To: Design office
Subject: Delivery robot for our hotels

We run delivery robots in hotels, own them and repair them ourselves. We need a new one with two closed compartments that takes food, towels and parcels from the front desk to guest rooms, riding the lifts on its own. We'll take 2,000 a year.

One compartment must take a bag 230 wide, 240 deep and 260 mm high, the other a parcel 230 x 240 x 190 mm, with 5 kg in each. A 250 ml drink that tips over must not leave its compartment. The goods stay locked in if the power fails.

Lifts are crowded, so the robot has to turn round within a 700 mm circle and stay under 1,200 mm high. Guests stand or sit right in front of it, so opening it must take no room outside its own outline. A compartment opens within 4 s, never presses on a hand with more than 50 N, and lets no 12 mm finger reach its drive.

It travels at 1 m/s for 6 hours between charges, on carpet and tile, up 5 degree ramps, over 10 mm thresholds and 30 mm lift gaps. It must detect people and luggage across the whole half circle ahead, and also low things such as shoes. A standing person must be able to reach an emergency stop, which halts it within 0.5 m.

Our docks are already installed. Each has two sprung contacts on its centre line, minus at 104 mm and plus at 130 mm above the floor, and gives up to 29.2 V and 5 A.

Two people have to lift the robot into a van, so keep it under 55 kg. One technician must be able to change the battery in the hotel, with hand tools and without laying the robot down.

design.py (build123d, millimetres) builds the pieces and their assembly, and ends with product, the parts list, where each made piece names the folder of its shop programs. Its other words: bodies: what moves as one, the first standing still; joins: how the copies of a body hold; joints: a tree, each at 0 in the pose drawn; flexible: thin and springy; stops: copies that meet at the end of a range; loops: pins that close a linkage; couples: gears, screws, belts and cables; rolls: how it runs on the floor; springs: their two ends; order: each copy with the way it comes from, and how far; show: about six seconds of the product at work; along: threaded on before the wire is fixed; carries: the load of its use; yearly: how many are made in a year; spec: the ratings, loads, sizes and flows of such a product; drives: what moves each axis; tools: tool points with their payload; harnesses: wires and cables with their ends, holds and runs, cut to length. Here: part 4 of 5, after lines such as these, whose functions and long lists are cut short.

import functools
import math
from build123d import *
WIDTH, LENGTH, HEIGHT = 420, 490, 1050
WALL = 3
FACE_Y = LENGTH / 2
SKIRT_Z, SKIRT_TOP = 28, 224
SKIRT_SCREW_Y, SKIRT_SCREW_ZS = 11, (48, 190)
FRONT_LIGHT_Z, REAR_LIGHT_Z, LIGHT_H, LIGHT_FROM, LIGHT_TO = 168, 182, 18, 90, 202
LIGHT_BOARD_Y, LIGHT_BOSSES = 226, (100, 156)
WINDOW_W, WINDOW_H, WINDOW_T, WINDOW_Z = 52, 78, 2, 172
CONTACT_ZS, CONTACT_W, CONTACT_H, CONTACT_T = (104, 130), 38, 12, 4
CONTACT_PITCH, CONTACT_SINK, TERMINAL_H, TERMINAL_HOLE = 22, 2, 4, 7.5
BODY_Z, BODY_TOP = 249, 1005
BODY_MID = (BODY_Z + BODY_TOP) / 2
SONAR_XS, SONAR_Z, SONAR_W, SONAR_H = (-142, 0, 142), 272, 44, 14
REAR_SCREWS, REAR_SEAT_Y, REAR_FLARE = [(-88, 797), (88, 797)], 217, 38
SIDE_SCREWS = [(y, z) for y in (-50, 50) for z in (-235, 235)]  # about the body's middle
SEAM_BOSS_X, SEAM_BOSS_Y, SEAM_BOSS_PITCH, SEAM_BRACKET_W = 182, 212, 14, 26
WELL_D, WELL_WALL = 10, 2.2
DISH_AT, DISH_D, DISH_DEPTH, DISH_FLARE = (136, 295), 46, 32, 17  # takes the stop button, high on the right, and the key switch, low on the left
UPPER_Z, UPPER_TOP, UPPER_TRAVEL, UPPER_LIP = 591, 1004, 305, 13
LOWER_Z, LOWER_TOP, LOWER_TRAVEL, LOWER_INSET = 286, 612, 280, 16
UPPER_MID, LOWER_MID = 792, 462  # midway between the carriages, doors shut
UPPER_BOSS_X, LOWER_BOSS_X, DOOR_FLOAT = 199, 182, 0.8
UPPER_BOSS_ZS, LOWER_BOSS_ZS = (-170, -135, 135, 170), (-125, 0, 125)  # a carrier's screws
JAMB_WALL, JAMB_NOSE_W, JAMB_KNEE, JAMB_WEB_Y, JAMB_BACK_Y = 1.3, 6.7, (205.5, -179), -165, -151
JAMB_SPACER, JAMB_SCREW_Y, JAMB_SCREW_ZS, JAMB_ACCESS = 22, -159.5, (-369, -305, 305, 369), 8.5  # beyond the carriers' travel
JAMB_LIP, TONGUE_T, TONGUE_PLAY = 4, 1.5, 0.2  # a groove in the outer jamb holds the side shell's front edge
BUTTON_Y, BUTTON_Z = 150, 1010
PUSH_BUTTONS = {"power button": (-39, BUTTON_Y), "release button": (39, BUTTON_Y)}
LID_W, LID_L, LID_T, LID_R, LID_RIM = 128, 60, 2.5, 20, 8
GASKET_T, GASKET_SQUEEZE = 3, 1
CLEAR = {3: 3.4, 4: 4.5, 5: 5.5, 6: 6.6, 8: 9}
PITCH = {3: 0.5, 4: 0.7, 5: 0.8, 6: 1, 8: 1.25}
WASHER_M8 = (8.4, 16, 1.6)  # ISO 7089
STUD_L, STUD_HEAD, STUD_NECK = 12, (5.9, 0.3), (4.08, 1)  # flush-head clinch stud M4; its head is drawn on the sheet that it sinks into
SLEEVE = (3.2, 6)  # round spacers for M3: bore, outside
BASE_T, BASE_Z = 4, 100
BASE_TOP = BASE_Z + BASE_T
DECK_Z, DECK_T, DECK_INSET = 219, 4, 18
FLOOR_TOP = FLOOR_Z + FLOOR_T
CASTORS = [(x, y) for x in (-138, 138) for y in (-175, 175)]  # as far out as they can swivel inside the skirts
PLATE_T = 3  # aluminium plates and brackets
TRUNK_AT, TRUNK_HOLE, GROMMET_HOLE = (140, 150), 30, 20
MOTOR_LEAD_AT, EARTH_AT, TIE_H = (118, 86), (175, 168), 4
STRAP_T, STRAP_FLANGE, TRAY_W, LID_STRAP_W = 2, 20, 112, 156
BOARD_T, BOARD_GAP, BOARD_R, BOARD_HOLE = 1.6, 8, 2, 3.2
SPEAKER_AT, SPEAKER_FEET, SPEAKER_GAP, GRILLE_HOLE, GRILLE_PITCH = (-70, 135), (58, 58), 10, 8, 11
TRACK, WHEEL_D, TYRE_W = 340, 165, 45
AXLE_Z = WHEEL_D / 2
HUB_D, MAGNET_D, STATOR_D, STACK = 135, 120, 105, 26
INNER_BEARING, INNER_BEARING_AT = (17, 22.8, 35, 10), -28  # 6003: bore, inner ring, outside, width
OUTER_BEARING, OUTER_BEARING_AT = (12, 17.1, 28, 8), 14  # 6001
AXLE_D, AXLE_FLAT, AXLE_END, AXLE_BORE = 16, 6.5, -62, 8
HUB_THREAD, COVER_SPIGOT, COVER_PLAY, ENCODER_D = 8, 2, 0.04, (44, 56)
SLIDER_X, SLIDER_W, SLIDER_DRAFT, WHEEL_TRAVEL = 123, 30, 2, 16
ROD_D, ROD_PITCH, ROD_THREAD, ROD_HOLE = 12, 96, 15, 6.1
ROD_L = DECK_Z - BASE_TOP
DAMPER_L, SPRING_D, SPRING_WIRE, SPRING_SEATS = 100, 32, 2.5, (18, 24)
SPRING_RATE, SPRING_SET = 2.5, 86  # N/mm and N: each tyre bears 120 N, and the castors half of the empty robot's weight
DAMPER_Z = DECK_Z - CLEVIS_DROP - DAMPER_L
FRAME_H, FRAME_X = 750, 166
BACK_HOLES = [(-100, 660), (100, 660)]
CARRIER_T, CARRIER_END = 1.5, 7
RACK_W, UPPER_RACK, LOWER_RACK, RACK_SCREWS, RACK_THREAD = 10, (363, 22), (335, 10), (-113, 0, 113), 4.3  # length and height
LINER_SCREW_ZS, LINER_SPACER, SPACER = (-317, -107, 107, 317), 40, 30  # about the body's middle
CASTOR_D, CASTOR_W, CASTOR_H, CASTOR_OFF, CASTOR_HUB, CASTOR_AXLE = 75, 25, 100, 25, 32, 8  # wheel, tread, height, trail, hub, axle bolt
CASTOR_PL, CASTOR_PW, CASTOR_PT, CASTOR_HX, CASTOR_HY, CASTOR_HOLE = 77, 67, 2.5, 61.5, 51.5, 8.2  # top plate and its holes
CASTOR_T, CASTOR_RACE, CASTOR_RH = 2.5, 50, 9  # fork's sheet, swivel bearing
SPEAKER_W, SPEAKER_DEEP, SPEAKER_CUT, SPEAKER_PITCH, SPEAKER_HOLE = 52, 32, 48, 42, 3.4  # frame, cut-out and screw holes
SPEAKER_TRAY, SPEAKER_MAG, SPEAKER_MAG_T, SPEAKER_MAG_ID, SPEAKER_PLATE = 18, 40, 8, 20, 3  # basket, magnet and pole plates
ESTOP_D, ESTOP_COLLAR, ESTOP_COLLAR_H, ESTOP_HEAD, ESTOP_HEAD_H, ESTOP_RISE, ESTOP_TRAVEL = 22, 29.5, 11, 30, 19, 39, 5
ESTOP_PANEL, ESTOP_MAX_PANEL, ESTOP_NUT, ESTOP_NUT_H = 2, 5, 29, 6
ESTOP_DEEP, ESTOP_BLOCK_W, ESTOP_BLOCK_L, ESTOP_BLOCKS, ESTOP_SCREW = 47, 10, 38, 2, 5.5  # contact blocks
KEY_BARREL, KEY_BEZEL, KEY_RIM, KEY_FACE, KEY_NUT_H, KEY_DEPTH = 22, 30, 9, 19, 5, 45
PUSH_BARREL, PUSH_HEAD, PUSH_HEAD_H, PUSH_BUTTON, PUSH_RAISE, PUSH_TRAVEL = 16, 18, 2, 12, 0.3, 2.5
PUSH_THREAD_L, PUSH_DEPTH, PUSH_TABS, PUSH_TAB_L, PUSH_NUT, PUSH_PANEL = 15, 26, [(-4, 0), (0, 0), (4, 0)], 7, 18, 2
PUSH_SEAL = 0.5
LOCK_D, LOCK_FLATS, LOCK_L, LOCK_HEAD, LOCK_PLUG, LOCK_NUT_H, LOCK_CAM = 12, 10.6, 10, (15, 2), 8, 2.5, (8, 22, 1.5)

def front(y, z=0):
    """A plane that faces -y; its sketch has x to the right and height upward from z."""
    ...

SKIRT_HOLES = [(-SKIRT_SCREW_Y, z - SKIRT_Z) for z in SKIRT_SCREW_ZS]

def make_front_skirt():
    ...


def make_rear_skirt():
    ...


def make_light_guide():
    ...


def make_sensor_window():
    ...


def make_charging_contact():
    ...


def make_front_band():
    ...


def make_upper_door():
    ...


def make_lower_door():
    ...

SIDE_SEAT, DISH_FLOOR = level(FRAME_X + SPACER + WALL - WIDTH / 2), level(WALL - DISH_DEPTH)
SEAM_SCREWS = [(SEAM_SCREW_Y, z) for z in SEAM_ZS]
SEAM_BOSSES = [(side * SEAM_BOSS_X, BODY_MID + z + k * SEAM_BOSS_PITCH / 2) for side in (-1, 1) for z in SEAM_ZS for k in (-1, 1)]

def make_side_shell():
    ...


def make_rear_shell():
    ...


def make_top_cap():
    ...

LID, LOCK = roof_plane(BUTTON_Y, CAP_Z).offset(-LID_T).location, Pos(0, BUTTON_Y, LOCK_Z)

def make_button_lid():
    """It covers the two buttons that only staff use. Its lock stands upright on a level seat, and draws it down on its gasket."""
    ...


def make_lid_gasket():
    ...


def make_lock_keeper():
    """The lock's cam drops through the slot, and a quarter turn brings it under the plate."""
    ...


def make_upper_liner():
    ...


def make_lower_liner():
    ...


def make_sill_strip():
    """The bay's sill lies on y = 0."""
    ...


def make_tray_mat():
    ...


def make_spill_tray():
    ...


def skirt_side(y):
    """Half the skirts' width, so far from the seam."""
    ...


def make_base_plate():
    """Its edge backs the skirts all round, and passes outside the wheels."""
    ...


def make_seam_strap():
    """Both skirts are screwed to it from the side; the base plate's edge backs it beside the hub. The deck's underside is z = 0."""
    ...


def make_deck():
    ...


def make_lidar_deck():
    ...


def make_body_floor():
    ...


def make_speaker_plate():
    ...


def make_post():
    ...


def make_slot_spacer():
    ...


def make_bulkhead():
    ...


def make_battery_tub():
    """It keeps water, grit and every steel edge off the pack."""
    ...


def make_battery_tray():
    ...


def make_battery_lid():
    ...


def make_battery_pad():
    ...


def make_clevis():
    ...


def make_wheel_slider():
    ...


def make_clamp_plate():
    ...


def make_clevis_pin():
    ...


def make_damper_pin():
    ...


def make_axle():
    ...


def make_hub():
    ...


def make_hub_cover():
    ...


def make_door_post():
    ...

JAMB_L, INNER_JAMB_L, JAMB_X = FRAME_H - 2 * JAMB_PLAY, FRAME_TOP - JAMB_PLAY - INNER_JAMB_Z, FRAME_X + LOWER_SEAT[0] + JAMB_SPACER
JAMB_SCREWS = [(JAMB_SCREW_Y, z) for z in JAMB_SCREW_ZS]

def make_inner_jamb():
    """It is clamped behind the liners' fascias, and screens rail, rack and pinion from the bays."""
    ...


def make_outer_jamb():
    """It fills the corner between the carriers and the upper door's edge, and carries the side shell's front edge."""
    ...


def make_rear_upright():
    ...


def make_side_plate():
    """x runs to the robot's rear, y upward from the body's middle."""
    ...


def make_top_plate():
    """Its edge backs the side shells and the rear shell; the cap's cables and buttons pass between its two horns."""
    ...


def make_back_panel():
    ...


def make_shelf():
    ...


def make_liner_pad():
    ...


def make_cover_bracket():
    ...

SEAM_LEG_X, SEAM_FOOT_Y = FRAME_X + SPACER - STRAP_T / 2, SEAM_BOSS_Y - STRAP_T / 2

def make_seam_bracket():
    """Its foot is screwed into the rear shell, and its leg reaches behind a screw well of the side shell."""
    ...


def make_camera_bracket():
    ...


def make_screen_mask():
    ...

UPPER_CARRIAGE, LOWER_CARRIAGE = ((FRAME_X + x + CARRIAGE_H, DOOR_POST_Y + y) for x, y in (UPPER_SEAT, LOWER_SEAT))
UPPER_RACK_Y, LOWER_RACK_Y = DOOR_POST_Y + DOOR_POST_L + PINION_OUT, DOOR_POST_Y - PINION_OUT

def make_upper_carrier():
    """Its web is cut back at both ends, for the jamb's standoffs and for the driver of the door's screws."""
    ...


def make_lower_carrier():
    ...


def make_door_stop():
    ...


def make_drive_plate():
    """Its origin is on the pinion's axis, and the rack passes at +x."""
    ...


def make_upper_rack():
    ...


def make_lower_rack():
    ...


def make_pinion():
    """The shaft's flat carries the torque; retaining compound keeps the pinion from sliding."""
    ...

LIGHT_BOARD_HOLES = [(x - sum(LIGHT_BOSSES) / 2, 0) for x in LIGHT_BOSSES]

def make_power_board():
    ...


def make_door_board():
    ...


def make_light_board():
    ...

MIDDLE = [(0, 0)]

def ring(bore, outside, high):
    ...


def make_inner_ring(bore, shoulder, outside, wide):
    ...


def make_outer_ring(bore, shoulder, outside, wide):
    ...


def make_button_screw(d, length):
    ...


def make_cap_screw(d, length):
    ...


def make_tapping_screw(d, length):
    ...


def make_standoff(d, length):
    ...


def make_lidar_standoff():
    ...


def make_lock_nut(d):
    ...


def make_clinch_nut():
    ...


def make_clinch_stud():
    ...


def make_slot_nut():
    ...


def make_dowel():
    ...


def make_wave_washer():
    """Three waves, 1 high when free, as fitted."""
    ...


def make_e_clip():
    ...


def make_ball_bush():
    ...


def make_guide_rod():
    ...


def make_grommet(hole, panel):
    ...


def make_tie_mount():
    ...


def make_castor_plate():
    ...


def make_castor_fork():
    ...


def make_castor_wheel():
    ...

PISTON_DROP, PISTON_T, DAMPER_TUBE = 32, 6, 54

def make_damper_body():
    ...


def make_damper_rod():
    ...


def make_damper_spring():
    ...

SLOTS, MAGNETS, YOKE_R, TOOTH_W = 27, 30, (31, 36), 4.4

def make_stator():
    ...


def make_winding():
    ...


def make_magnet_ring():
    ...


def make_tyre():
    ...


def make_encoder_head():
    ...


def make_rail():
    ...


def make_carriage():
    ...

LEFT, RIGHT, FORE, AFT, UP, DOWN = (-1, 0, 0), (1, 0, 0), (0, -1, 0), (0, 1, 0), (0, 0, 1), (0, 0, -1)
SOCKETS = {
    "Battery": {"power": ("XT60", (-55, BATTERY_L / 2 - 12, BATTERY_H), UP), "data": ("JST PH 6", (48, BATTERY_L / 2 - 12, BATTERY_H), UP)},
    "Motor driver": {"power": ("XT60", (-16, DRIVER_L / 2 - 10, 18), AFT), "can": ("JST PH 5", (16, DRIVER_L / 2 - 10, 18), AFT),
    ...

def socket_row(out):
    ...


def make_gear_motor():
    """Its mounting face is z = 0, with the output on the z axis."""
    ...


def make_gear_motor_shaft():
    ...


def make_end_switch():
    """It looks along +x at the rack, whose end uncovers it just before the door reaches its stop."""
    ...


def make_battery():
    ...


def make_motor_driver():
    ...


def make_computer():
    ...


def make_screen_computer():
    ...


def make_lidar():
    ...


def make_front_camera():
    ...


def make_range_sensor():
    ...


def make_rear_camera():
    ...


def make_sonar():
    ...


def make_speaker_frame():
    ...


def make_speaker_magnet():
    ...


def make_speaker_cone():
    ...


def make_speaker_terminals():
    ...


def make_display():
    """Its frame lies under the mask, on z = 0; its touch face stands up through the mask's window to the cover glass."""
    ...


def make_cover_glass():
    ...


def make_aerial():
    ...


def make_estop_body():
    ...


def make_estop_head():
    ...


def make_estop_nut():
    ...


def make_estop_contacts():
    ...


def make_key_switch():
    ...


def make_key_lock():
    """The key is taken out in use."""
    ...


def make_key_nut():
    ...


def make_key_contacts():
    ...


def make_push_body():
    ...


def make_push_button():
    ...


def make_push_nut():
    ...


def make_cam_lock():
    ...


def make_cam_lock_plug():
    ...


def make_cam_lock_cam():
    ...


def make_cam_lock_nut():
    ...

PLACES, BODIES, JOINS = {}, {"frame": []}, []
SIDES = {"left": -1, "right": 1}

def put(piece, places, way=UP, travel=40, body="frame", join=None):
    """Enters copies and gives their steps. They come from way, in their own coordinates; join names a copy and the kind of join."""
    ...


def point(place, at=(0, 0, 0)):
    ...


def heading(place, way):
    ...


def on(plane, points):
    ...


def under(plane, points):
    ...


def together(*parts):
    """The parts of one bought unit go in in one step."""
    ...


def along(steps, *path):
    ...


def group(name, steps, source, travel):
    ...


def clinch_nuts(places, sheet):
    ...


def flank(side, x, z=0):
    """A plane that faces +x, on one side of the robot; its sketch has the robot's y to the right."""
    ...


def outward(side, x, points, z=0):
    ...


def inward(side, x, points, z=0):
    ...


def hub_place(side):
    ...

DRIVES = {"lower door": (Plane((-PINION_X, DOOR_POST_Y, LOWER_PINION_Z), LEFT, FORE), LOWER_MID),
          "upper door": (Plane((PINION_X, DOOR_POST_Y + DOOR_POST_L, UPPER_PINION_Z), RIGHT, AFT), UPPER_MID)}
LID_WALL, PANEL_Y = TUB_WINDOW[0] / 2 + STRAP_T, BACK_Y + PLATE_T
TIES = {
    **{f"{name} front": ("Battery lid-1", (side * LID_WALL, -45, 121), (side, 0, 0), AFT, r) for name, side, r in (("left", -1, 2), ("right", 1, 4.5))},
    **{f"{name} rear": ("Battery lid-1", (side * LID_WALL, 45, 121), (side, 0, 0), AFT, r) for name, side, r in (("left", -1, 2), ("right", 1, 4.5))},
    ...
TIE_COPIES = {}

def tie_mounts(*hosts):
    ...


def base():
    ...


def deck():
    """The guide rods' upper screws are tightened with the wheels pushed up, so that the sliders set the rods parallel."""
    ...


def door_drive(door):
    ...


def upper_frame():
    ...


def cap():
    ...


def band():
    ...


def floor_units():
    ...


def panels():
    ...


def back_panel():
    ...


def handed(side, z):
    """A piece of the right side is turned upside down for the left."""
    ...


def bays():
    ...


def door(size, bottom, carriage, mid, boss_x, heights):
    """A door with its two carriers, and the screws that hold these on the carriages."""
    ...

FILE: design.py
def door_rack(size, side, x, y, mid):
    body = f"{size.lower()} door"
    return (put(f"{size} rack", Plane((side * x, y, mid), UP, (0, -side, 0)).location, (0, 0, -side), 60, body),
            put("Screw M3x5", outward(side, x + CARRIER_T, [(y, z) for z in RACK_SCREWS], mid), body=body))


def doors():
    lower, screws = door("Lower", LOWER_Z, LOWER_CARRIAGE, LOWER_MID, LOWER_BOSS_X, LOWER_BOSS_ZS)
    bar, bar_screws = door_rack("Lower", -1, LOWER_CARRIAGE[0], LOWER_RACK_Y, LOWER_MID)
    steps = along(bar, (-60, 0, 0)) + group("lower door", lower, FORE, 120) + screws + bar_screws
    upper, screws = door("Upper", UPPER_Z, UPPER_CARRIAGE, UPPER_MID, UPPER_BOSS_X, UPPER_BOSS_ZS)
    bar, bar_screws = door_rack("Upper", 1, UPPER_CARRIAGE[0], UPPER_RACK_Y, UPPER_MID)
    return steps + group("upper door", upper, FORE, 160) + screws + along(bar, (0, 13, 0), (60, 0, 0)) + bar_screws


def outer_jambs():
    """Each one's nose is slipped in behind the upper door's edge."""
    steps = []
    for side in SIDES.values():
        steps += put("Jamb standoff", outward(side, JAMB_X - JAMB_SPACER, JAMB_SCREWS, BODY_MID), travel=60)
        steps += along(put("Outer jamb", handed(side, BODY_MID)), (side * 4.8, 13, 0), (side * 40, 0, 0))
        steps += put("Screw M4x8", outward(side, JAMB_X + JAMB_WALL, JAMB_SCREWS, BODY_MID))
    return steps


def stop_button(seat):
    return (together(put("Stop button", seat, travel=80), put("Stop button head", seat, body="stop button"))
            + put("Stop button nut", seat * Pos(Z=ESTOP_PANEL - WALL), DOWN) + put("Stop button contacts", seat, DOWN))


def key_switch(seat):
    return (together(put("Key switch", seat, travel=80), put("Key switch lock", seat, body="key switch"))
            + put("Key switch nut", seat * Pos(Z=-WALL), DOWN) + put("Key switch contacts", seat, DOWN))


def shells():
    steps = []
    for (name, side), switch in zip(SIDES.items(), (key_switch, stop_button)):
        place = handed(side, BODY_MID) * flank(1, WIDTH / 2 - WALL).location
        shell = group(f"{name} side shell", put("Side shell", place) + switch(place * DISH_FLOOR.location * Pos(*DISH_AT)), (side, 0, 0), 100)
        steps += along(shell, (0, JAMB_LIP - 1, 0), (side * 100, 0, 0)) + put("Screw M4x8", outward(side, FRAME_X + SPACER + WELL_WALL, SIDE_SCREWS, BODY_MID))
    rear = put("Rear shell", Pos(Z=BODY_Z) * Rot(Z=180))
    for name, side in SIDES.items():
        for k, (y, z) in enumerate(SEAM_SCREWS, 1):
            bracket = put("Seam bracket", handed(side, BODY_MID + z))
            bracket += clinch_nuts(inward(side, SEAM_LEG_X - STRAP_T / 2, [(y, z)], BODY_MID), "Seam bracket")
            rear += group(f"{name} seam bracket {k}", bracket, FORE, 60)
    rear += put("Tapping screw", on(front(SEAM_BOSS_Y - STRAP_T), SEAM_BOSSES), travel=80)
    steps += group("rear shell", rear, AFT, 110) + put("Screw M4x8", under(front(REAR_SEAT_Y + WELL_WALL), REAR_SCREWS))
    for side in SIDES.values():
        steps += put("Screw M4x8", outward(side, FRAME_X + SPACER + WELL_WALL, SEAM_SCREWS, BODY_MID))
    return steps


def button_lid():
    """It is laid on with the lock open; a quarter turn of the key then brings the cam under the keeper."""
    steps = put("Button lid", LID) + put("Lid gasket", LID * Pos(Z=-GASKET_T), DOWN, join=("Button lid-1", "glue"))
    steps += together(put("Cam lock", LOCK), put("Cam lock plug", LOCK, body="lid lock"))
    steps += put("Cam lock nut", LOCK * Pos(Z=-LID_T), DOWN) + put("Cam lock cam", LOCK, DOWN, body="lid lock")
    JOINS.append(["Lid gasket-1", "Top cap-1", "rests"])
    return group("button lid", steps, UP, 40)


def skirt(end, turn, light_z):
    """It slides onto the base plate and the seam straps; its four screws go in from the sides."""
    steps = put(f"{end} skirt", turn * Pos(Z=SKIRT_Z))
    for name, side in SIDES.items():
        place = turn * handed(side, light_z)
        seat = place * front(BOARD_T - LIGHT_BOARD_Y).location * Pos(X=sum(LIGHT_BOSSES) / 2)
        light = put("Light guide", place, join=(f"{end} skirt-1", "glue")) + put("Light board", seat, DOWN) + put("Tapping screw",
                under(seat, LIGHT_BOARD_HOLES))
        steps += group(f"{end.lower()} {name} light", light, heading(turn, AFT), 260)
    steps += tie_mounts(f"{end} skirt-1")
    if end == "Front":
        steps += put("Sensor window", under(front(WALL - FACE_Y), [(0, WINDOW_Z)]), travel=260, join=("Front skirt-1", "glue"))
    else:
        seat = turn * front(CONTACT_SINK - FACE_Y).location
        steps += put("Charging contact", on(seat, [(0, z) for z in CONTACT_ZS]))
        steps += put("Screw M3x6", under(seat * Pos(Z=-WALL), [(k * CONTACT_PITCH / 2, z) for z in CONTACT_ZS for k in (-1, 1)]), travel=260)
        posts = under(seat, [(0, z) for z in CONTACT_ZS])
        steps += put("Terminal sleeve", posts, travel=260) + put("Contact screw", [post * Pos(Z=TERMINAL_H) for post in posts], travel=260)
    face = skirt_side(SKIRT_SCREW_Y - CLEAR[4] / 2)
    screws = [turn * place for side in SIDES.values() for place in outward(side, face, SKIRT_HOLES, SKIRT_Z)]
    return group(f"{end.lower()} skirt", steps, heading(turn, FORE), 260) + put("Screw M4x8", screws)


ORDER = [*base(), *deck(), *upper_frame(), *cap(), *band(), *door_drive("lower door"), *door_drive("upper door"), *panels(), *floor_units(),
         *back_panel(), *bays(), *doors(), *outer_jambs(), *shells(), *button_lid(),
         *skirt("Front", Rot(), FRONT_LIGHT_Z), *skirt("Rear", Rot(Z=180), REAR_LIGHT_Z)]


# Wiring: the nets of each plug, from pin 1 on
TRUNK_NETS = ["+24V_DOOR", "+12V_HEAD", "CAN_H", "STOP_FEED", "BTN_POWER", "HALT", "KEY",
              "GND", "GND", "CAN_L", "STOP", "BTN_RELEASE", "HALT_COM", "KEY_COM"]
TRUNK_POWER = {1, 2, 8, 9}
CAN_NETS, LIGHT_NETS, RANGE_NETS = ["CAN_H", "CAN_L", "GND"], ["+12V_LIGHTS", "LIGHTS"], ["+5V_RANGE", "GND", "RANGE"]
SCREEN_NETS, BUTTON_NETS = ["+12V_HEAD", "GND", "TX", "RX"], ["BTN_POWER", "GND", "BTN_RELEASE", "STOP_FEED"]
# One contact of the stop button opens the motor driver's own stop input (HALT), so that it brakes; the other drops the relays that feed wheels and doors (STOP).
# The key switch closes the BMS's switch input (KEY); with it open the pack's output is dead.
STOP_NETS, KEY_NETS = ["STOP_FEED", "HALT", "STOP", "HALT_COM"], ["KEY", "KEY_COM"]
DRIVER_NETS, BATTERY_NETS = CAN_NETS + STOP_NETS[1::2], CAN_NETS + KEY_NETS


def phase_nets(side):
    return [f"{side.upper()}_{phase}" for phase in "UVW"]


def door_motor_nets(door):
    return [f"{door}_A", f"{door}_B", "+3V3", "GND", f"{door}_M1", f"{door}_M2"]


def end_switch_nets(door, k):
    return ["+24V_DOOR", "GND", f"{door}_END{k}"]


def sonar_nets(k):
    return ["+3V3", "GND", f"SONAR{k}"]


def on_board(name, ref):
    return {"board": name, "ref": ref, "keyed": "length and label"}


def placed(copy, by, at, out, row=None, **more):
    """A wire's end on a copy, from the piece's own coordinates."""
    piece, k = copy.rsplit("-", 1)
    place = PLACES[piece][int(k) - 1]
    return {"on": copy, "by": by, "at": point(place, at), "out": heading(place, out), "row": heading(place, row or socket_row(out)), **more}


def ring_end(screw, k, d, out, row):
    return {"on": f"{screw}-{k}", "by": f"ring M{d}", "at": point(PLACES[screw][k - 1]), "out": out, "row": row}


def skirt_plug(mate, out):
    return {"by": "JST SM 4", "at": (130, -205, BASE_TOP + 10), "out": out, "row": AFT, "mates": f"{mate}.plug"}


def socket(copy, name, **more):
    return placed(copy, *SOCKETS[copy.rsplit("-", 1)[0]][name], **more)


def ties(*names, **more):
    return {name: {"tie": TIE_COPIES[name], "at": list(Vector(at) + Vector(facing) * (TIE_H + r)), "along": run, **more}
            for name, (_, at, facing, run, r) in TIES.items() if name in names}


def wires(a, b, nets, size, amps=0.1, first=1, pins=None):
    """One wire a net: from pin first onward at a, to pin 1 onward at b."""
    signals = ("yellow", "green", "blue", "white", "brown", "orange", "violet", "grey", "pink", "white-blue", "white-green", "white-brown", "white-orange",
               "white-grey")
    return [[net, f"{a}.{first + k}", f"{b}.{k + 1}", f"{size} {'black' if net == 'GND' else 'red' if net[0] in '+V' else signals[k]}", amps]
            for k, net in enumerate(nets) if not pins or k + 1 in pins]


def usb(a, b):
    return {"kind": "USB cable", "d": 3.5, "from": a, "to": b, "amps": 1}


def covered(cover, *via):
    return {"via": via, "cover": cover}


def harness(name, after, ends, runs, holds=None, **conductors):
    return {"name": name, "after": after, "ends": ends, "holds": holds or {}, "runs": runs, **conductors}


POWER, DOORS, FRAME_DONE = "Power board-1", "Door board-1", "@rear camera"


def motor_harness(k, name, side):
    hub = hub_place(side)
    ends = {"coils": placed(f"Winding-{k}", "lead", (0, YOKE_R[1] - 2, -STACK / 2 - 1.5), FORE, pitch=1.8),
            "encoder": placed(f"Encoder head-{k}", "lead", (7, 1, -0.8), RIGHT, pitch=0.8),
            **{plug: socket("Motor driver-1", f"{name} {plug}", after="@deck", fitted_in_place=True) for plug in ("phases", "sensors")},
            "brake": {**on_board(POWER, f"J{10 + k}"), "after": "@deck", "fitted_in_place": True}}
    holds = {"slot": {"by": "glue", "on": f"Axle-{k}", "at": point(hub, (0, 10, -6.5)), "along": UP},
             "seal": {"by": "glue", "on": f"Axle-{k}", "at": point(hub, (0, 0, AXLE_END + 3)), "along": RIGHT},
             **ties(f"{name} motor", f"{name} brake", after="@deck")}
    runs = [["coils", 27, "slot"], ["encoder", 80, point(hub, (21, -6, -8)), point(hub, (12, 21, -5)), "slot"], ["slot", 60, point(hub, (0, 0, -18)), "seal"],
            covered("sleeve", "seal", 260, (side * 90, 18, 76), (side * 104, 68, 68), (side * MOTOR_LEAD_AT[0], MOTOR_LEAD_AT[1], BASE_Z),
                    (side * 122, 84, 180), f"{name} motor"),
            [f"{name} motor", 90, "phases"], [f"{name} motor", 105, "sensors"],
            [f"{name} motor", 100, (side * 76, 95, 211), f"{name} brake", 120, (side * 90, 200, 190), "brake"]]
    return harness(f"{name.title()} hub motor", f"Encoder head-{k}", ends, runs, holds,
                   wires=wires("phases", "coils", phase_nets(name), "AWG18 PTFE", 6) + wires("phases", "brake", phase_nets(name), "AWG20", 3)
                   + wires("sensors", "encoder", ["+5V", "GND", "A", "B", "HALL_U", "HALL_V", "HALL_W", "TEMP"], "AWG28 PTFE"))


def door_harness(k, door, name, motor, switches, lengths):
    side, (face, _), clips = SIDES[name], DRIVES[f"{door.lower()} door"], [f"{door.lower()} door end {n}" for n in (1, 2)]
    ends = {"drive": on_board(DOORS, motor), "inputs": on_board(DOORS, switches), "motor": socket(f"Gear motor-{k}", "lead"),
            **{f"end {n}": placed(f"End switch-{2 * k - 2 + n}", "lead", (-5, 1, 0), LEFT, pitch=1) for n in (1, 2)}}
    holds = {"fork": {"at": (side * 90, -56, 650), "along": AFT}, "plugs": {"at": (side * 82, 146, 640), "along": RIGHT}, **ties(f"{name} shelf", *clips)}
    runs = [["motor", lengths[0], (side * 22, face.origin.Y + 25, face.origin.Z), "fork"], ["plugs", 45, "drive"], ["plugs", 36, "inputs"],
            *[[f"end {n}", 60, point(face.location, (7, way * 41, -4)), clips[n - 1], lengths[n], point(face.location, (-55, way * 27, -14)), "fork"]
              for n, way in ((1, -1), (2, 1))],
            covered("braid", "fork", 76, f"{name} shelf", 150, (BACK_HOLES[k - 1][0], PANEL_Y, BACK_HOLES[k - 1][1]), "plugs")]
    return harness(f"{door.title()} door", FRAME_DONE, ends, runs, holds, wires=wires("drive", "motor", door_motor_nets(door), "AWG26", 0.5)
                   + [wire for n in (1, 2) for wire in wires("inputs", f"end {n}", end_switch_nets(door, n), "AWG26", first=3 * n - 2)])


def main_loom():
    ends = {"feed": on_board(POWER, "J4"), "bus": on_board(POWER, "J5"), "foot": on_board(POWER, "J9"), "head": on_board(DOORS, "J1"),
            **{f"pc {name}": socket("Computer-1", name) for name in ("power", "can", "network", "camera")},
            "screen": socket("Screen computer-1", "network"), "lens": socket("Rear camera-1", "usb"), "stop plug": on_board(DOORS, "J11"),
            **{name: placed("Stop button contacts-1", "ferrule", (0, 15 * way[1], 8 - ESTOP_DEEP), way, pitch=ESTOP_BLOCK_W, after="@right side shell")
               for name, way in (("stop in", FORE), ("stop out", AFT))},
            "base earth": ring_end("Earth screw", 1, 4, LEFT, UP), "body earth": ring_end("Earth screw", 2, 4, FORE, UP)}
    holds = {"fork": {"at": (*TRUNK_AT, 195), "along": UP},
             **ties("right front", "right rear", "right foot", "right upright", "trunk", "data", "riser", "camera")}
    runs = [["pc power", 100, (100, -115, 124), "right front"], ["pc can", 85, (90, -105, 124), "right front"],
            ["pc network", 135, (118, -130, 127), "right front"], ["pc camera", 165, (126, -150, 130), (118, -105, 134), "right front"],
            ["right rear", 118, (78, 119, 152), "feed"], covered("twisted", "right rear", 112, (88, 122, 140), "bus"), ["foot", 90, (100, 164, 155), "fork"],
            covered("ties", "right front", 95, "right rear", 167, (112, 110, 129), (134, 145, 160), "fork", 170, (*TRUNK_AT, DECK_Z),
                    (*TRUNK_AT, FLOOR_TOP), "right foot", 130, "right upright", 120, "trunk"),
            ["base earth", 115, (132, 166, 130), "fork"], ["right foot", 122, (180, 122, 280), "body earth"],
            ["trunk", 170, (125, 135, 615), (65, 160, 595), "head"], ["data", 105, (125, 118, 740), "screen"],
            ["trunk", 120, "data", 90, "riser", 85, "camera", 205, (118, 150, 890), (105, 205, 915), "lens"],
            ["stop plug", 160, (95, 148, 612), (135, 125, 650), "data"], ["camera", 60, "stop in"],
            ["camera", 160, (148, 113, 930), (143, 122, 968), "stop out"]]
    return harness("Main loom", FRAME_DONE, ends, runs, holds,
                   wires=wires("feed", "pc power", ["+12V", "GND"], "AWG20", 2) + wires("bus", "pc can", CAN_NETS, "AWG26")
                   + wires("base earth", "body earth", ["GND"], "AWG20")
                   + wires("foot", "head", TRUNK_NETS, "AWG20", 1.5, pins=TRUNK_POWER)
                   + wires("foot", "head", TRUNK_NETS, "AWG26", pins=set(range(1, len(TRUNK_NETS) + 1)) - TRUNK_POWER)
                   + wires("stop plug", "stop in", STOP_NETS[:2], "AWG24") + wires("stop plug", "stop out", STOP_NETS[2:], "AWG24", first=3),
                   cables=[{"kind": "Cat6 slim patch cable", "d": 3.8, "from": "pc network", "to": "screen"}, usb("pc camera", "lens")])


def button_harness():
    ends = {"plug": on_board(DOORS, "J10"),
            **{name: placed(f"Push button-{k}", "solder", (2, 0, -PUSH_DEPTH - PUSH_TAB_L), DOWN, pitch=4) for k, name in enumerate(PUSH_BUTTONS, 1)}}
    runs = [["power button", 137, "buttons"], ["release button", 185, (18, 130, 935), (-40, 118, 905), "buttons"],
            ["buttons", 195, (-72, 128, 822), (-112, 134, 800), "button plug", 130, (-95, 128, 680), (-50, 145, 668), "plug"]]
    return harness("Buttons", FRAME_DONE, ends, runs, ties("buttons", "button plug"),
                   wires=wires("plug", "power button", BUTTON_NETS[:2], "AWG24") + wires("plug", "release button", BUTTON_NETS[2:], "AWG24", first=3))


def left_loom():
    ends = {"pc": socket("Screen computer-1", "speaker"), "key plug": on_board(DOORS, "J12"),
            "tags": placed("Speaker terminals-1", "solder", (0, 0.8 - SPEAKER_CUT / 2, -SPEAKER_TRAY - 1.25), FORE, pitch=6),
            **{name: placed("Key switch contacts-1", "ferrule", (0, 16 * way[1], 8 - KEY_DEPTH), way, after="@left side shell")
               for name, way in (("key in", FORE), ("key out", AFT))}}
    runs = [covered("twisted", "pc", 125, (-130, 120, 732), "audio", 110, "speaker"), ["key plug", 145, (-80, 145, 605), (-135, 125, 620), "speaker"],
            ["speaker", 130, "left upright", 70, "left foot"], covered("twisted", "left foot", 170, (-140, 112, 355), (-125, 116, 295), "tags"),
            ["left foot", 75, "key in"], ["left foot", 135, (-150, 118, 360), (-148, 120, 305), "key out"]]
    return harness("Speaker and key switch", FRAME_DONE, ends, runs, ties("audio", "speaker", "left upright", "left foot"),
                   wires=wires("pc", "tags", ["SPEAKER_P", "SPEAKER_N"], "AWG24", 1)
                   + wires("key plug", "key in", KEY_NETS[:1], "AWG24") + wires("key plug", "key out", KEY_NETS[1:], "AWG24", first=2))


# Rail          Source                                            Volts   Amps   Feeds
# VBAT          battery, on with the key switch; 15 A fuse        25.6    12     power board
# VDRIVE        relay K1, its coil in the stop loop               25.6    10     motor driver, and by it hub motors, Hall sensors and wheel encoders
# VHOLD         VBAT, by a transistor                             25.6    3      VDRIVE, by a 2 A fuse, relay K3 and 1.5 ohm: precharge, and 0.7 s of a stop
# +24V_DOOR     VHOLD, 2 A fuse                                   25.6    1      door board: controller, encoders and end switches, sonars at 3.3 V
# VBRIDGE       +24V_DOOR, by a relay: stop loop or release held  25.6    1      H-bridges of the doors: 0.49 A each at most upward, 0.24 A downward
# +24V          VBAT, 4 A fuse                                    25.6    2      the three step-down converters
# +12V          step-down U1                                      12      2.3    computer, and by USB lidar and cameras; stop loop and brake relays, 1 A fuse
# +12V_LIGHTS   +12V, 0.5 A fuse                                  12      0.2    corner lights
# +12V_HEAD     step-down U2, 2 A fuse                            12      1      screen computer, and by it display and loudspeaker
# +5V           step-down U3, by diodes from +24V or the dock     5       0.2    controller, charge relay; range sensor, 0.5 A fuse
# CHARGE        dock contacts, 7 A fuse, series diode, relay K2   29.2    5      battery
HARNESSES = [
    *[motor_harness(k, name, side) for k, (name, side) in enumerate(SIDES.items(), 1)],
    harness("Battery lead", FRAME_DONE, {"board": on_board(POWER, "J1"), "pack": socket("Battery-1", "power", keyed="male and female halves")},
            [["pack", 148, (-58, 100, 178), (-76, 160, 174), "board"]],
            wires=wires("board", "pack", ["GND", "VBAT"], "AWG14 silicone", 12)),
    harness("Driver lead", POWER, {"board": on_board(POWER, "J2"), "driver": socket("Motor driver-1", "power")},
            [["driver", 135, (-26, 125, 166), (-44, 162, 170), "board"]],
            wires=wires("board", "driver", ["GND", "VDRIVE"], "AWG14 silicone", 10)),
    harness("Driver bus", POWER, {"board": on_board(POWER, "J6"), "driver": socket("Motor driver-1", "can")},
            [covered("twisted", "driver", 75, (16, 104, 151), "board")], wires=wires("board", "driver", DRIVER_NETS, "AWG26")),
    harness("Battery bus", POWER, {"board": on_board(POWER, "J10"), "pack": socket("Battery-1", "data")},
            [covered("twisted", "pack", 70, (48, 103, 152), "board")], wires=wires("board", "pack", BATTERY_NETS, "AWG26")),
    harness("Lidar cable", "@deck", {"pc": socket("Computer-1", "lidar"), "scanner": socket("Lidar-1", "usb")},
            [["scanner", 80, "lidar plug", 150, (-6, -60, 212), "lidar", 175, (-110, -112, 180), (-124, -150, 140), "pc"]], ties("lidar plug", "lidar"),
            cables=[usb("pc", "scanner")]),
    harness("Front camera cable", "@deck", {"pc": socket("Computer-1", "eye"), "lens": socket("Front camera-1", "usb")},
            [["lens", 125, (2, -160, 162), "eye", 120, (-105, -170, 165), (-124, -184, 146), "pc"]], ties("eye"), cables=[usb("pc", "lens")]),
    main_loom(),
    harness("Front loom", "@deck",
            {"board": on_board(POWER, "J7"), "range": socket("Range sensor-1", "lead"), "plug": skirt_plug("Front lights", LEFT)},
            [["board", 112, (-91, 116, 140), "left rear", 95, "left front", 123, "corner", 60, (-106, -190, 113), "left nose", 185, (0, -201, 113),
              "right nose", 32, "plug"], ["left nose", 180, (-66, -206, 140), (-80, -205, 190), (-72, -231, 200), "range"]],
            ties("left rear", "left front", "corner", "left nose", "right nose"),
            wires=wires("board", "plug", LIGHT_NETS * 2, "AWG24") + wires("board", "range", RANGE_NETS, "AWG26", first=5)),
    # The skirts' leads have a loop that lets a skirt come right off, so that it is unplugged in plain sight
    harness("Front lights", "@front skirt",
            {"plug": skirt_plug("Front loom", RIGHT), "left": on_board("Light board-1", "J1"), "right": on_board("Light board-2", "J1")},
            [covered("braid", "plug", 265, (175, -185, 116), (185, -150, 135), (160, -155, 148), (138, -200, 138), (100, -230, 126), "right front skirt"),
             ["right front skirt", 140, (52, -232, 140), (80, -228, 148), (115, -198, 158), "right"], ["right front skirt", 145, "left front skirt"],
             ["left front skirt", 110, (-100, -222, 132), (-126, -200, 158), "left"]], ties("left front skirt", "right front skirt"),
            wires=wires("plug", "left", LIGHT_NETS, "AWG24") + wires("plug", "right", LIGHT_NETS, "AWG24", first=3)),
    harness("Rear lights", "Contact screw-2",
            {"board": on_board(POWER, "J8"), "right": on_board("Light board-3", "J1"), "left": on_board("Light board-4", "J1")},
            [covered("braid", "board", 330, (0, 200, 146), (-80, 222, 146), (-150, 205, 146), (-155, 212, 162), (-95, 228, 160), "left rear skirt"),
             ["left rear skirt", 130, (-52, 222, 170), (-110, 198, 176), "left"], ["left rear skirt", 145, "right rear skirt"],
             ["right rear skirt", 100, (92, 218, 164), (122, 198, 180), "right"]], ties("left rear skirt", "right rear skirt"),
            wires=wires("board", "left", LIGHT_NETS, "AWG24") + wires("board", "right", LIGHT_NETS, "AWG24", first=3)),
    harness("Charging lead", "Contact screw-2",
            {"board": on_board(POWER, "J3"),
             **{pole: ring_end("Contact screw", k, 3, heading(Rot(Y=lean), UP), FORE) for pole, k, lean in (("minus", 1, 35), ("plus", 2, 45))}},
            [covered("twisted", "board", 340, (5, 178, 165), (60, 182, 152), (140, 186, 136), (158, 205, 134), (120, 228, 138), "contacts"),
             ["contacts", 65, (24, 232, 132), "minus"], ["contacts", 51, "plus"]], ties("contacts"),
            wires=wires("board", "minus", ["GND"], "AWG18 silicone", 5) + [["CHARGE", "board.2", "plus.1", "AWG18 silicone red", 5]]),
    door_harness(1, "LOWER", "left", "J2", "J3", (140, 141, 166)),
    door_harness(2, "UPPER", "right", "J4", "J5", (130, 108, 118)),
    *[harness(f"Sonar {k}", FRAME_DONE, {"board": on_board(DOORS, f"J{5 + k}"), "sonar": socket(f"Sonar-{k}", "lead")},
              [covered("twisted", "sonar", 50 if x else 40, f"sonar {k}", 385 if x else 370, (x / 2, y, 300), (18 * k - 44, 148, 560), "board")],
              ties(f"sonar {k}"),
              wires=wires("board", "sonar", sonar_nets(k), "AWG26")) for k, x, y in zip((1, 2, 3), SONAR_XS, (186, 150, 186))],
    harness("Screen lead", FRAME_DONE, {"board": on_board(DOORS, "J9"), "pc": socket("Screen computer-1", "power")}, [["board", 80, (20, 141, 670), "pc"]],
            wires=wires("board", "pc", SCREEN_NETS, "AWG24", 1)),
    left_loom(),
    harness("Display cable", FRAME_DONE, {"pc": socket("Screen computer-1", "display"), "panel": socket("Display-1", "usb")},
            [["pc", 130, (-128, 117, 788), "display", 190, (-126, 130, 985), "roof", 170, (-80, 20, 1024), "panel"]], ties("display", "roof"),
            cables=[usb("pc", "panel")]),
    harness("Aerials", FRAME_DONE,
            {**{f"radio {k}": socket("Screen computer-1", f"aerial {k}", exit=UP, keyed="label") for k in (1, 2, 3)},
             **{f"aerial {k}": placed(f"Aerial-{k}", "lead", (0, 30 * way[1], -0.8), way) for k, way in ((1, FORE), (2, AFT), (3, AFT))}},
            [*[[f"radio {k}", 92 + 8 * k, "aerials"] for k in (1, 2, 3)], ["aerials", 190, (130, 116, 1000), "aerial 1"],
             ["aerials", 180, (112, 120, 995), "aerial roof"],
             ["aerial roof", 50, "aerial 2"], ["aerial roof", 75, (85, 76, 1022), "aerial 3"]], ties("aerials", "aerial roof"),
            cables=[{"kind": "coax", "d": 1.13, "from": f"radio {k}", "to": f"aerial {k}"} for k in (1, 2, 3)]),
    button_harness(),
]


# Joints
def hinge(name, on_body, moves, at, axis, **more):
    return {"name": name, "type": "hinge", "on": on_body, "moves": moves, "at": list(at), "axis": list(axis), **more}


def slide(name, on_body, moves, at, axis, low, high):
    return {"name": name, "type": "slide", "on": on_body, "moves": moves, "at": list(at), "axis": list(axis), "range": [low, high]}


JOINTS, STOPS, LOOPS, SPRINGS = [], [], [], []
for k, (name, side) in enumerate(SIDES.items(), 1):
    eye, top = [side * SLIDER_X, 0], DAMPER_Z + DAMPER_L
    JOINTS += [slide(f"{name} suspension", "frame", f"{name} slider", (eye[0], ROD_PITCH / 2, BASE_TOP + ROD_L / 2), UP, -WHEEL_TRAVEL, WHEEL_TRAVEL),
               hinge(f"{name} wheel", f"{name} slider", f"{name} wheel", (side * TRACK / 2, 0, AXLE_Z), RIGHT),
               hinge(f"{name} damper", "frame", f"{name} damper", (*eye, top), RIGHT),
               slide(f"{name} damper stroke", f"{name} damper", f"{name} damper rod", (*eye, top - PISTON_DROP), UP, -WHEEL_TRAVEL, WHEEL_TRAVEL)]
    LOOPS.append({"between": [f"{name} damper rod", f"{name} slider"], "at": [*eye, DAMPER_Z], "axis": RIGHT})
    STOPS += [{"joint": f"{name} suspension", "at": end, "between": [f"Damper rod-{k}", f"Damper body-{k}"]} for end in (-WHEEL_TRAVEL, WHEEL_TRAVEL)]
    SPRINGS.append({"copy": f"Damper spring-{k}", "from": [f"{name} damper", [*eye, top - SPRING_SEATS[0]]],
                    "to": [f"{name} damper rod", [*eye, DAMPER_Z + SPRING_SEATS[1]]]})
for k, (x, y) in enumerate(CASTORS, 1):
    JOINTS += [hinge(f"castor swivel {k}", "frame", f"castor {k}", (x, y, BASE_Z - CASTOR_PT - CASTOR_RH), UP),
               hinge(f"castor wheel {k}", f"castor {k}", f"castor wheel {k}", (x, y - CASTOR_OFF, CASTOR_D / 2), RIGHT)]

JOINTS += [slide("lower door", "frame", "lower door", (0, LOWER_CARRIAGE[1], LOWER_MID), UP, 0, LOWER_TRAVEL),
           slide("upper door", "frame", "upper door", (0, UPPER_CARRIAGE[1], UPPER_MID), UP, -UPPER_TRAVEL, 0),
           *[hinge(f"{name} pinion", "frame", f"{name} pinion", face.origin, face.z_dir) for name, (face, _) in DRIVES.items()],
           # A twist frees the stop button's latch
           slide("stop button", "frame", "stop button", point(PLACES["Stop button"][0], (0, 0, 10)), LEFT, 0, ESTOP_TRAVEL),
           hinge("key switch", "frame", "key switch", point(PLACES["Key switch"][0], (0, 0, 5)), LEFT, range=[0, 90]),
           hinge("lid lock", "frame", "lid lock", point(LOCK, (0, 0, -LOCK_L / 2)), UP, range=[0, 90]),
           *[slide(name, "frame", name, (*at, BUTTON_Z), DOWN, 0, PUSH_TRAVEL) for name, at in PUSH_BUTTONS.items()]]
STOPS += [{"joint": joint, "at": end, "between": [f"Carriage-{carriage}", f"Door stop-{stop}"]} for joint, end, carriage, stop in (
    ("lower door", 0, 1, 1), ("lower door", LOWER_TRAVEL, 2, 2), ("upper door", -UPPER_TRAVEL, 3, 3), ("upper door", 0, 4, 4))]

# Bought units of several parts
CASTOR = "swivel castor, top plate 77 x 67, 75 x 25 polyurethane, 25 trail, 75 kg"
DAMPER = (f"coil-over shock absorber with eye and fork, {DAMPER_L + WHEEL_TRAVEL} long, {2 * WHEEL_TRAVEL} stroke, end cushions, "
          f"spring {SPRING_RATE} N/mm set to {SPRING_SET} N at mid stroke")
HUB_MOTOR = "frameless outrunner motor 120 x 26, 24 V 150 W, 5 N m, 12 N m peak, Hall sensors"
RAIL = "profile rail miniature 12, 625 long, with two long carriages of 3.72 kN"
GEAR_MOTOR = "worm gear motor 24 V 30 rpm, 1.8 N m, 58 x 40, shaft 8 mm, with Hall encoder"
SPEAKER = "full-range loudspeaker 52 x 52 x 32, 4 ohm, 5 W"
STOP_BUTTON = "emergency stop button 22 mm, 30 mm head, twist release, 2 NC"
KEY_SWITCH = "key-operated selector 22 mm, off and on, key comes out in both positions, 1 NO"
PANEL_BUTTON = "panel push button 16 mm, momentary, flush, 3 A, IP67, with panel seal"
CAM_LOCK = "miniature cam lock M12 x 10, quarter turn, double-ended cam, key comes out when locked"


def made(folder, material, finish):
    return {"folder": folder, "material": material, "finish": finish}


def unit(name, material, finish, grams, threads=()):
    return {"bought": name, "material": material, "finish": finish, "grams": grams, **({"threads": threads} if threads else {})}


def thread(male, d, pitch, start, end, at=(0, 0)):
    return {"male": male, "d": d, "pitch": pitch, "from": [*at, start], "to": [*at, end]}


def tapped(d, places, z, depth):
    return [thread(False, d, PITCH[d], z, z + depth, at) for at in places]


def grommet(hole, panel):
    return unit(f"nylon snap-in grommet, {hole} mm hole, {panel} mm plate", "PA6", "black plastic", hole / 20)


def standoff(d, length):
    return unit(f"male-female hexagon standoff M{d} x {length:g} + {2 * d}, {1.5 * d + 1:g} across flats, brass", "brass", "brass",
                round(0.023 * d * d * length, 1),
                [thread(True, d, PITCH[d], 0, -2 * d), *tapped(d, MIDDLE, length, -2 * d)])


def copies(piece, shape):
    return [place * shape for place in PLACES[piece]]


if __name__ == "__main__":
    assembly = Compound(children=[
        *copies("Front skirt", make_front_skirt()),  # Front skirt
        *copies("Rear skirt", make_rear_skirt()),  # Rear skirt
        *copies("Front band", make_front_band()),  # Front band
        *copies("Upper door", make_upper_door()),  # Upper door
        *copies("Lower door", make_lower_door()),  # Lower door
        *copies("Side shell", make_side_shell()),  # Side shell
        *copies("Rear shell", make_rear_shell()),  # Rear shell
        *copies("Top cap", make_top_cap()),  # Top cap
        *copies("Button lid", make_button_lid()),  # Button lid
        *copies("Lid gasket", make_lid_gasket()),  # Lid gasket
        *copies("Lock keeper", make_lock_keeper()),  # Lock keeper
        *copies("Light guide", make_light_guide()),  # Light guide
        *copies("Sensor window", make_sensor_window()),  # Sensor window
        *copies("Screen mask", make_screen_mask()),  # Screen mask
        *copies("Charging contact", make_charging_contact()),  # Charging contact
        *copies("Upper liner", make_upper_liner()),  # Upper liner
        *copies("Lower liner", make_lower_liner()),  # Lower liner
        *copies("Spill tray", make_spill_tray()),  # Spill tray
        *copies("Sill strip", make_sill_strip()),  # Sill strip
        *copies("Liner pad", make_liner_pad()),  # Liner pad
        *copies("Battery pad", make_battery_pad()),  # Battery pad
        *copies("Tray mat", make_tray_mat()),  # Tray mat
        *copies("Door stop", make_door_stop()),  # Door stop
        *copies("Speaker plate", make_speaker_plate()),  # Speaker plate
        *copies("Base plate", make_base_plate()),  # Base plate
        *copies("Deck", make_deck()),  # Deck
        *copies("Lidar deck", make_lidar_deck()),  # Lidar deck
        *copies("Body floor", make_body_floor()),  # Body floor
        *copies("Post", make_post()),  # Post
        *copies("Slot spacer", make_slot_spacer()),  # Slot spacer
        *copies("Bulkhead", make_bulkhead()),  # Bulkhead
        *copies("Seam strap", make_seam_strap()),  # Seam strap
        *copies("Battery tub", make_battery_tub()),  # Battery tub
        *copies("Battery tray", make_battery_tray()),  # Battery tray
        *copies("Battery lid", make_battery_lid()),  # Battery lid
        *copies("Clevis", make_clevis()),  # Clevis
        *copies("Wheel slider", make_wheel_slider()),  # Wheel slider
        *copies("Clamp plate", make_clamp_plate()),  # Clamp plate
        *copies("Clevis pin", make_clevis_pin()),  # Clevis pin
        *copies("Damper pin", make_damper_pin()),  # Damper pin
        *copies("Axle", make_axle()),  # Axle
        *copies("Hub", make_hub()),  # Hub
        *copies("Hub cover", make_hub_cover()),  # Hub cover
        *copies("Door post", make_door_post()),  # Door post
        *copies("Inner jamb", make_inner_jamb()),  # Inner jamb
        *copies("Outer jamb", make_outer_jamb()),  # Outer jamb
        *copies("Rear upright", make_rear_upright()),  # Rear upright
        *copies("Side plate", make_side_plate()),  # Side plate
        *copies("Top plate", make_top_plate()),  # Top plate
        *copies("Back panel", make_back_panel()),  # Back panel
        *copies("Shelf", make_shelf()),  # Shelf
        *copies("Cover bracket", make_cover_bracket()),  # Cover bracket
        *copies("Seam bracket", make_seam_bracket()),  # Seam bracket
        *copies("Camera bracket", make_camera_bracket()),  # Camera bracket
        *copies("Upper carrier", make_upper_carrier()),  # Upper carrier
        *copies("Lower carrier", make_lower_carrier()),  # Lower carrier
        *copies("Drive plate", make_drive_plate()),  # Drive plate
        *copies("Upper rack", make_upper_rack()),  # Upper rack
        *copies("Lower rack", make_lower_rack()),  # Lower rack
        *copies("Pinion", make_pinion()),  # Pinion
        *copies("Power board", make_power_board()),  # Power board
        *copies("Door board", make_door_board()),  # Door board
        *copies("Light board", make_light_board()),  # Light board
        *copies("Screw M3x5", make_button_screw(3, 5)),  # Screw M3x5
        *copies("Screw M3x6", make_button_screw(3, 6)),  # Screw M3x6
        *copies("Screw M3x10", make_button_screw(3, 10)),  # Screw M3x10
        *copies("Screw M3x16", make_button_screw(3, 16)),  # Screw M3x16
        *copies("Screw M4x6", make_button_screw(4, 6)),  # Screw M4x6
        *copies("Screw M4x8", make_button_screw(4, 8)),  # Screw M4x8
        *copies("Screw M4x10", make_button_screw(4, 10)),  # Screw M4x10
        *copies("Screw M5x16", make_button_screw(5, 16)),  # Screw M5x16
        *copies("Screw M6x16", make_button_screw(6, 16)),  # Screw M6x16
        *copies("Screw M8x20", make_button_screw(8, 20)),  # Screw M8x20
        *copies("Earth screw", make_button_screw(4, 5)),  # Earth screw
        *copies("Contact screw", make_button_screw(3, 8)),  # Contact screw
        *copies("Cap screw M3x8", make_cap_screw(3, 8)),  # Cap screw M3x8
        *copies("Cap screw M6x16", make_cap_screw(6, 16)),  # Cap screw M6x16
        *copies("Cap screw M8x50", make_cap_screw(8, 50)),  # Cap screw M8x50
        *copies("Tapping screw", make_tapping_screw(2.9, 9.5)),  # Tapping screw
        *copies("Large tapping screw", make_tapping_screw(4.2, 13)),  # Large tapping screw
        *copies("Washer M8", ring(*WASHER_M8)),  # Washer M8
        *copies("Lock nut M4", make_lock_nut(4)),  # Lock nut M4
        *copies("Lock nut M8", make_lock_nut(8)),  # Lock nut M8
        *copies("Clinch nut", make_clinch_nut()),  # Clinch nut
        *copies("Clinch stud", make_clinch_stud()),  # Clinch stud
        *copies("E-clip", make_e_clip()),  # E-clip
        *copies("Dowel", make_dowel()),  # Dowel
        *copies("Wave washer", make_wave_washer()),  # Wave washer
        *copies("Bearing 6003 inner ring", make_inner_ring(*INNER_BEARING)),  # Bearing 6003 inner ring
        *copies("Bearing 6003 outer ring", make_outer_ring(*INNER_BEARING)),  # Bearing 6003 outer ring
        *copies("Bearing 6001 inner ring", make_inner_ring(*OUTER_BEARING)),  # Bearing 6001 inner ring
        *copies("Bearing 6001 outer ring", make_outer_ring(*OUTER_BEARING)),  # Bearing 6001 outer ring
        *copies("Board standoff", make_standoff(3, BOARD_GAP)),  # Board standoff
        *copies("Shell standoff", make_standoff(4, SPACER)),  # Shell standoff
        *copies("Liner standoff", make_standoff(4, LINER_SPACER)),  # Liner standoff
        *copies("Jamb standoff", make_standoff(4, JAMB_SPACER)),  # Jamb standoff
        *copies("Rear standoff", make_standoff(4, REAR_SEAT_Y - PANEL_Y)),  # Rear standoff
        *copies("Lidar standoff", make_lidar_standoff()),  # Lidar standoff
        *copies("Speaker spacer", ring(*SLEEVE, SPEAKER_GAP)),  # Speaker spacer
        *copies("Terminal sleeve", ring(*SLEEVE, TERMINAL_H)),  # Terminal sleeve
        *copies("Slot nut", make_slot_nut()),  # Slot nut
        *copies("Guide rod", make_guide_rod()),  # Guide rod
        *copies("Ball bush", make_ball_bush()),  # Ball bush
        *copies("Panel grommet", make_grommet(GROMMET_HOLE, PLATE_T)),  # Panel grommet
        *copies("Plate grommet", make_grommet(TRUNK_HOLE, DECK_T)),  # Plate grommet
        *copies("Tie mount", make_tie_mount()),  # Tie mount
        *copies("Castor plate", make_castor_plate()),  # Castor plate
        *copies("Castor fork", make_castor_fork()),  # Castor fork
        *copies("Castor wheel", make_castor_wheel()),  # Castor wheel
        *copies("Damper body", make_damper_body()),  # Damper body
        *copies("Damper rod", make_damper_rod()),  # Damper rod
        *copies("Damper spring", make_damper_spring()),  # Damper spring
        *copies("Stator", make_stator()),  # Stator
        *copies("Winding", make_winding()),  # Winding
        *copies("Magnet ring", make_magnet_ring()),  # Magnet ring
        *copies("Encoder ring", ring(ENCODER_D[0] + 0.1, ENCODER_D[1], 2.5)),  # Encoder ring
        *copies("Encoder head", make_encoder_head()),  # Encoder head
        *copies("Tyre", make_tyre()),  # Tyre
        *copies("Rail", make_rail()),  # Rail
        *copies("Carriage", make_carriage()),  # Carriage
        *copies("Gear motor", make_gear_motor()),  # Gear motor
        *copies("Gear motor shaft", make_gear_motor_shaft()),  # Gear motor shaft
        *copies("End switch", make_end_switch()),  # End switch
        *copies("Battery", make_battery()),  # Battery
        *copies("Motor driver", make_motor_driver()),  # Motor driver
        *copies("Computer", make_computer()),  # Computer
        *copies("Screen computer", make_screen_computer()),  # Screen computer
        *copies("Lidar", make_lidar()),  # Lidar
        *copies("Front camera", make_front_camera()),  # Front camera
        *copies("Range sensor", make_range_sensor()),  # Range sensor
        *copies("Rear camera", make_rear_camera()),  # Rear camera
        *copies("Sonar", make_sonar()),  # Sonar
        *copies("Speaker frame", make_speaker_frame()),  # Speaker frame
        *copies("Speaker magnet", make_speaker_magnet()),  # Speaker magnet
        *copies("Speaker cone", make_speaker_cone()),  # Speaker cone
        *copies("Speaker terminals", make_speaker_terminals()),  # Speaker terminals
        *copies("Display", make_display()),  # Display
        *copies("Cover glass", make_cover_glass()),  # Cover glass
        *copies("Aerial", make_aerial()),  # Aerial
        *copies("Stop button", make_estop_body()),  # Stop button
        *copies("Stop button head", make_estop_head()),  # Stop button head
        *copies("Stop button nut", make_estop_nut()),  # Stop button nut
        *copies("Stop button contacts", make_estop_contacts()),  # Stop button contacts
        *copies("Key switch", make_key_switch()),  # Key switch
        *copies("Key switch lock", make_key_lock()),  # Key switch lock
        *copies("Key switch nut", make_key_nut()),  # Key switch nut
        *copies("Key switch contacts", make_key_contacts()),  # Key switch contacts
        *copies("Push button", make_push_body()),  # Push button
        *copies("Push button cap", make_push_button()),  # Push button cap
        *copies("Push button nut", make_push_nut()),  # Push button nut
        *copies("Push button seal", ring(PUSH_BARREL, PUSH_HEAD, PUSH_SEAL)),  # Push button seal
        *copies("Cam lock", make_cam_lock()),  # Cam lock
        *copies("Cam lock plug", make_cam_lock_plug()),  # Cam lock plug
        *copies("Cam lock cam", make_cam_lock_cam()),  # Cam lock cam
        *copies("Cam lock nut", make_cam_lock_nut()),  # Cam lock nut
    ])

product = {
    "name": "Hotel delivery robot",
    "yearly": 2000,
    "pieces": {
        "Front skirt": made("front_skirt", "PC-ABS", "white plastic"),
        "Rear skirt": made("rear_skirt", "PC-ABS", "white plastic"),
        "Front band": made("front_band", "PC-ABS", "white plastic"),
        "Upper door": made("upper_door", "PC-ABS", "white plastic"),
        "Lower door": made("lower_door", "PC-ABS", "white plastic"),
        "Side shell": made("side_shell", "PC-ABS", "white plastic"),
        "Rear shell": made("rear_shell", "PC-ABS", "white plastic"),
        "Top cap": made("top_cap", "PC-ABS", "white plastic"),
        "Button lid": made("button_lid", "PC-ABS", "white plastic"),
        "Lid gasket": made("lid_gasket", "foam", "black foam"),
        "Lock keeper": made("lock_keeper", "steel DC01", "zinc steel"),
        "Light guide": made("light_guide", "PC", "#cfe6ff plastic"),
        "Sensor window": made("sensor_window", "acrylic", "black plastic"),
        "Screen mask": made("screen_mask", "acrylic", "black plastic"),
        "Charging contact": made("charging_contact", "copper", "nickel"),
        "Upper liner": made("upper_liner", "PP", "light grey plastic"),
        "Lower liner": made("lower_liner", "PP", "light grey plastic"),
        "Spill tray": made("spill_tray", "PP", "grey plastic"),
        "Sill strip": made("sill_strip", "aluminium 5052-H32", "aluminium"),
        "Liner pad": made("liner_pad", "foam", "black foam"),
        "Battery pad": made("battery_pad", "foam", "black foam"),
        "Tray mat": made("tray_mat", "silicone", "grey rubber"),
        "Door stop": made("door_stop", "steel DC01", "zinc steel"),
        "Speaker plate": made("speaker_plate", "aluminium 5052-H32", "aluminium"),
        "Base plate": made("base_plate", "mild steel S235", "black paint"),
        "Deck": made("deck", "aluminium 5052-H32", "black paint"),
        "Lidar deck": made("lidar_deck", "aluminium 5052-H32", "aluminium"),
        "Body floor": made("body_floor", "aluminium 5052-H32", "black paint"),
        "Post": made("post", "aluminium 6061-T6", "aluminium"),
        "Slot spacer": made("slot_spacer", "aluminium 6061-T6", "black anodised aluminium"),
        "Bulkhead": made("bulkhead", "aluminium 5052-H32", "aluminium"),
        "Seam strap": made("seam_strap", "structural steel S355", "zinc steel"),
        "Battery tub": made("battery_tub", "PC-ABS", "black plastic"),
        "Battery tray": made("battery_tray", "steel DC01", "zinc steel"),
        "Battery lid": made("battery_lid", "steel DC01", "zinc steel"),
        "Clevis": made("clevis", "structural steel S355", "zinc steel"),
        "Wheel slider": made("wheel_slider", "aluminium A356", "aluminium"),
        "Clamp plate": made("clamp_plate", "mild steel S235", "zinc steel"),
        "Clevis pin": made("clevis_pin", "stainless steel 303", "stainless steel"),
        "Damper pin": made("damper_pin", "stainless steel 303", "stainless steel"),
        "Axle": made("axle", "steel C45", "blackened steel"),
        "Hub": made("hub", "aluminium A356", "aluminium"),
        "Hub cover": made("hub_cover", "aluminium A380", "aluminium"),
        "Door post": made("door_post", "aluminium 6063-T6", "black anodised aluminium"),
        "Inner jamb": made("inner_jamb", "aluminium 6063-T6", "black anodised aluminium"),
        "Outer jamb": made("outer_jamb", "aluminium 6063-T6", "black anodised aluminium"),
        "Rear upright": made("rear_upright", "aluminium 6063-T6", "aluminium"),
        "Side plate": made("side_plate", "aluminium 5052-H32", "aluminium"),
        "Top plate": made("top_plate", "aluminium 5052-H32", "aluminium"),
        "Back panel": made("back_panel", "aluminium 5052-H32", "aluminium"),
        "Shelf": made("shelf", "aluminium 5052-H32", "aluminium"),
        "Cover bracket": made("cover_bracket", "steel DC01", "zinc steel"),
        "Seam bracket": made("seam_bracket", "steel DC01", "zinc steel"),
        "Camera bracket": made("camera_bracket", "steel DC01", "zinc steel"),
        "Upper carrier": made("upper_carrier", "aluminium 5052-H32", "black anodised aluminium"),
        "Lower carrier": made("lower_carrier", "aluminium 5052-H32", "black anodised aluminium"),
        "Drive plate": made("drive_plate", "aluminium 5052-H32", "aluminium"),
        "Upper rack": made("upper_rack", "aluminium 6061-T6", "black anodised aluminium"),
        "Lower rack": made("lower_rack", "aluminium 6061-T6", "black anodised aluminium"),
        "Pinion": made("pinion", "structural steel S355", "blackened steel"),
        "Power board": made("power_board", "FR4", "green"),
        "Door board": made("door_board", "FR4", "green"),
        "Light board": made("light_board", "FR4", "white"),
        "Screw M3x5": {"bought": "ISO7380 M3x5"},
        "Screw M3x6": {"bought": "ISO7380 M3x6"},
        "Screw M3x10": {"bought": "ISO7380 M3x10"},
        "Screw M3x16": {"bought": "ISO7380 M3x16"},
        "Screw M4x6": {"bought": "ISO7380 M4x6"},
        "Screw M4x8": {"bought": "ISO7380 M4x8"},
        "Screw M4x10": {"bought": "ISO7380 M4x10"},
        "Screw M5x16": {"bought": "ISO7380 M5x16"},
        "Screw M6x16": {"bought": "ISO7380 M6x16"},
        "Screw M8x20": {"bought": "ISO7380 M8x20"},
        "Earth screw": {"bought": "ISO7380 M4x5"},
        "Contact screw": {"bought": "ISO7380 M3x8"},
        "Cap screw M3x8": {"bought": "ISO4762 M3x8"},
        "Cap screw M6x16": {"bought": "ISO4762 M6x16"},
        "Cap screw M8x50": {"bought": "ISO4762 M8x50"},
        "Tapping screw": {"bought": "TAPPING 2.9x9.5"},
        "Large tapping screw": {"bought": "TAPPING 4.2x13"},
        "Washer M8": {"bought": "ISO7089 M8"},
        "Lock nut M4": {"bought": "ISO10511 M4"},
        "Lock nut M8": {"bought": "ISO7040 M8"},
        "Clinch nut": {"bought": "CLINCH M4"},
        "Clinch stud": unit(f"self-clinching flush-head stud M4 x {STUD_L}", "mild steel", "zinc steel", 1.1, [thread(True, 4, PITCH[4], STRAP_T, STUD_L)]),
        "E-clip": {"bought": "DIN6799 8"},
        "Dowel": {"bought": "ISO2338 3x8"},
        "Wave washer": {**unit("wave spring washer 12 x 17 x 0.3, for 12 mm shaft, 60 N", "spring steel", "blackened steel", 0.26), "flexible": True},
        "Bearing 6003 inner ring": {"bought": "BEARING 6003"},
        "Bearing 6003 outer ring": {"bought": "BEARING 6003"},
        "Bearing 6001 inner ring": {"bought": "BEARING 6001"},
        "Bearing 6001 outer ring": {"bought": "BEARING 6001"},
        "Board standoff": standoff(3, BOARD_GAP),
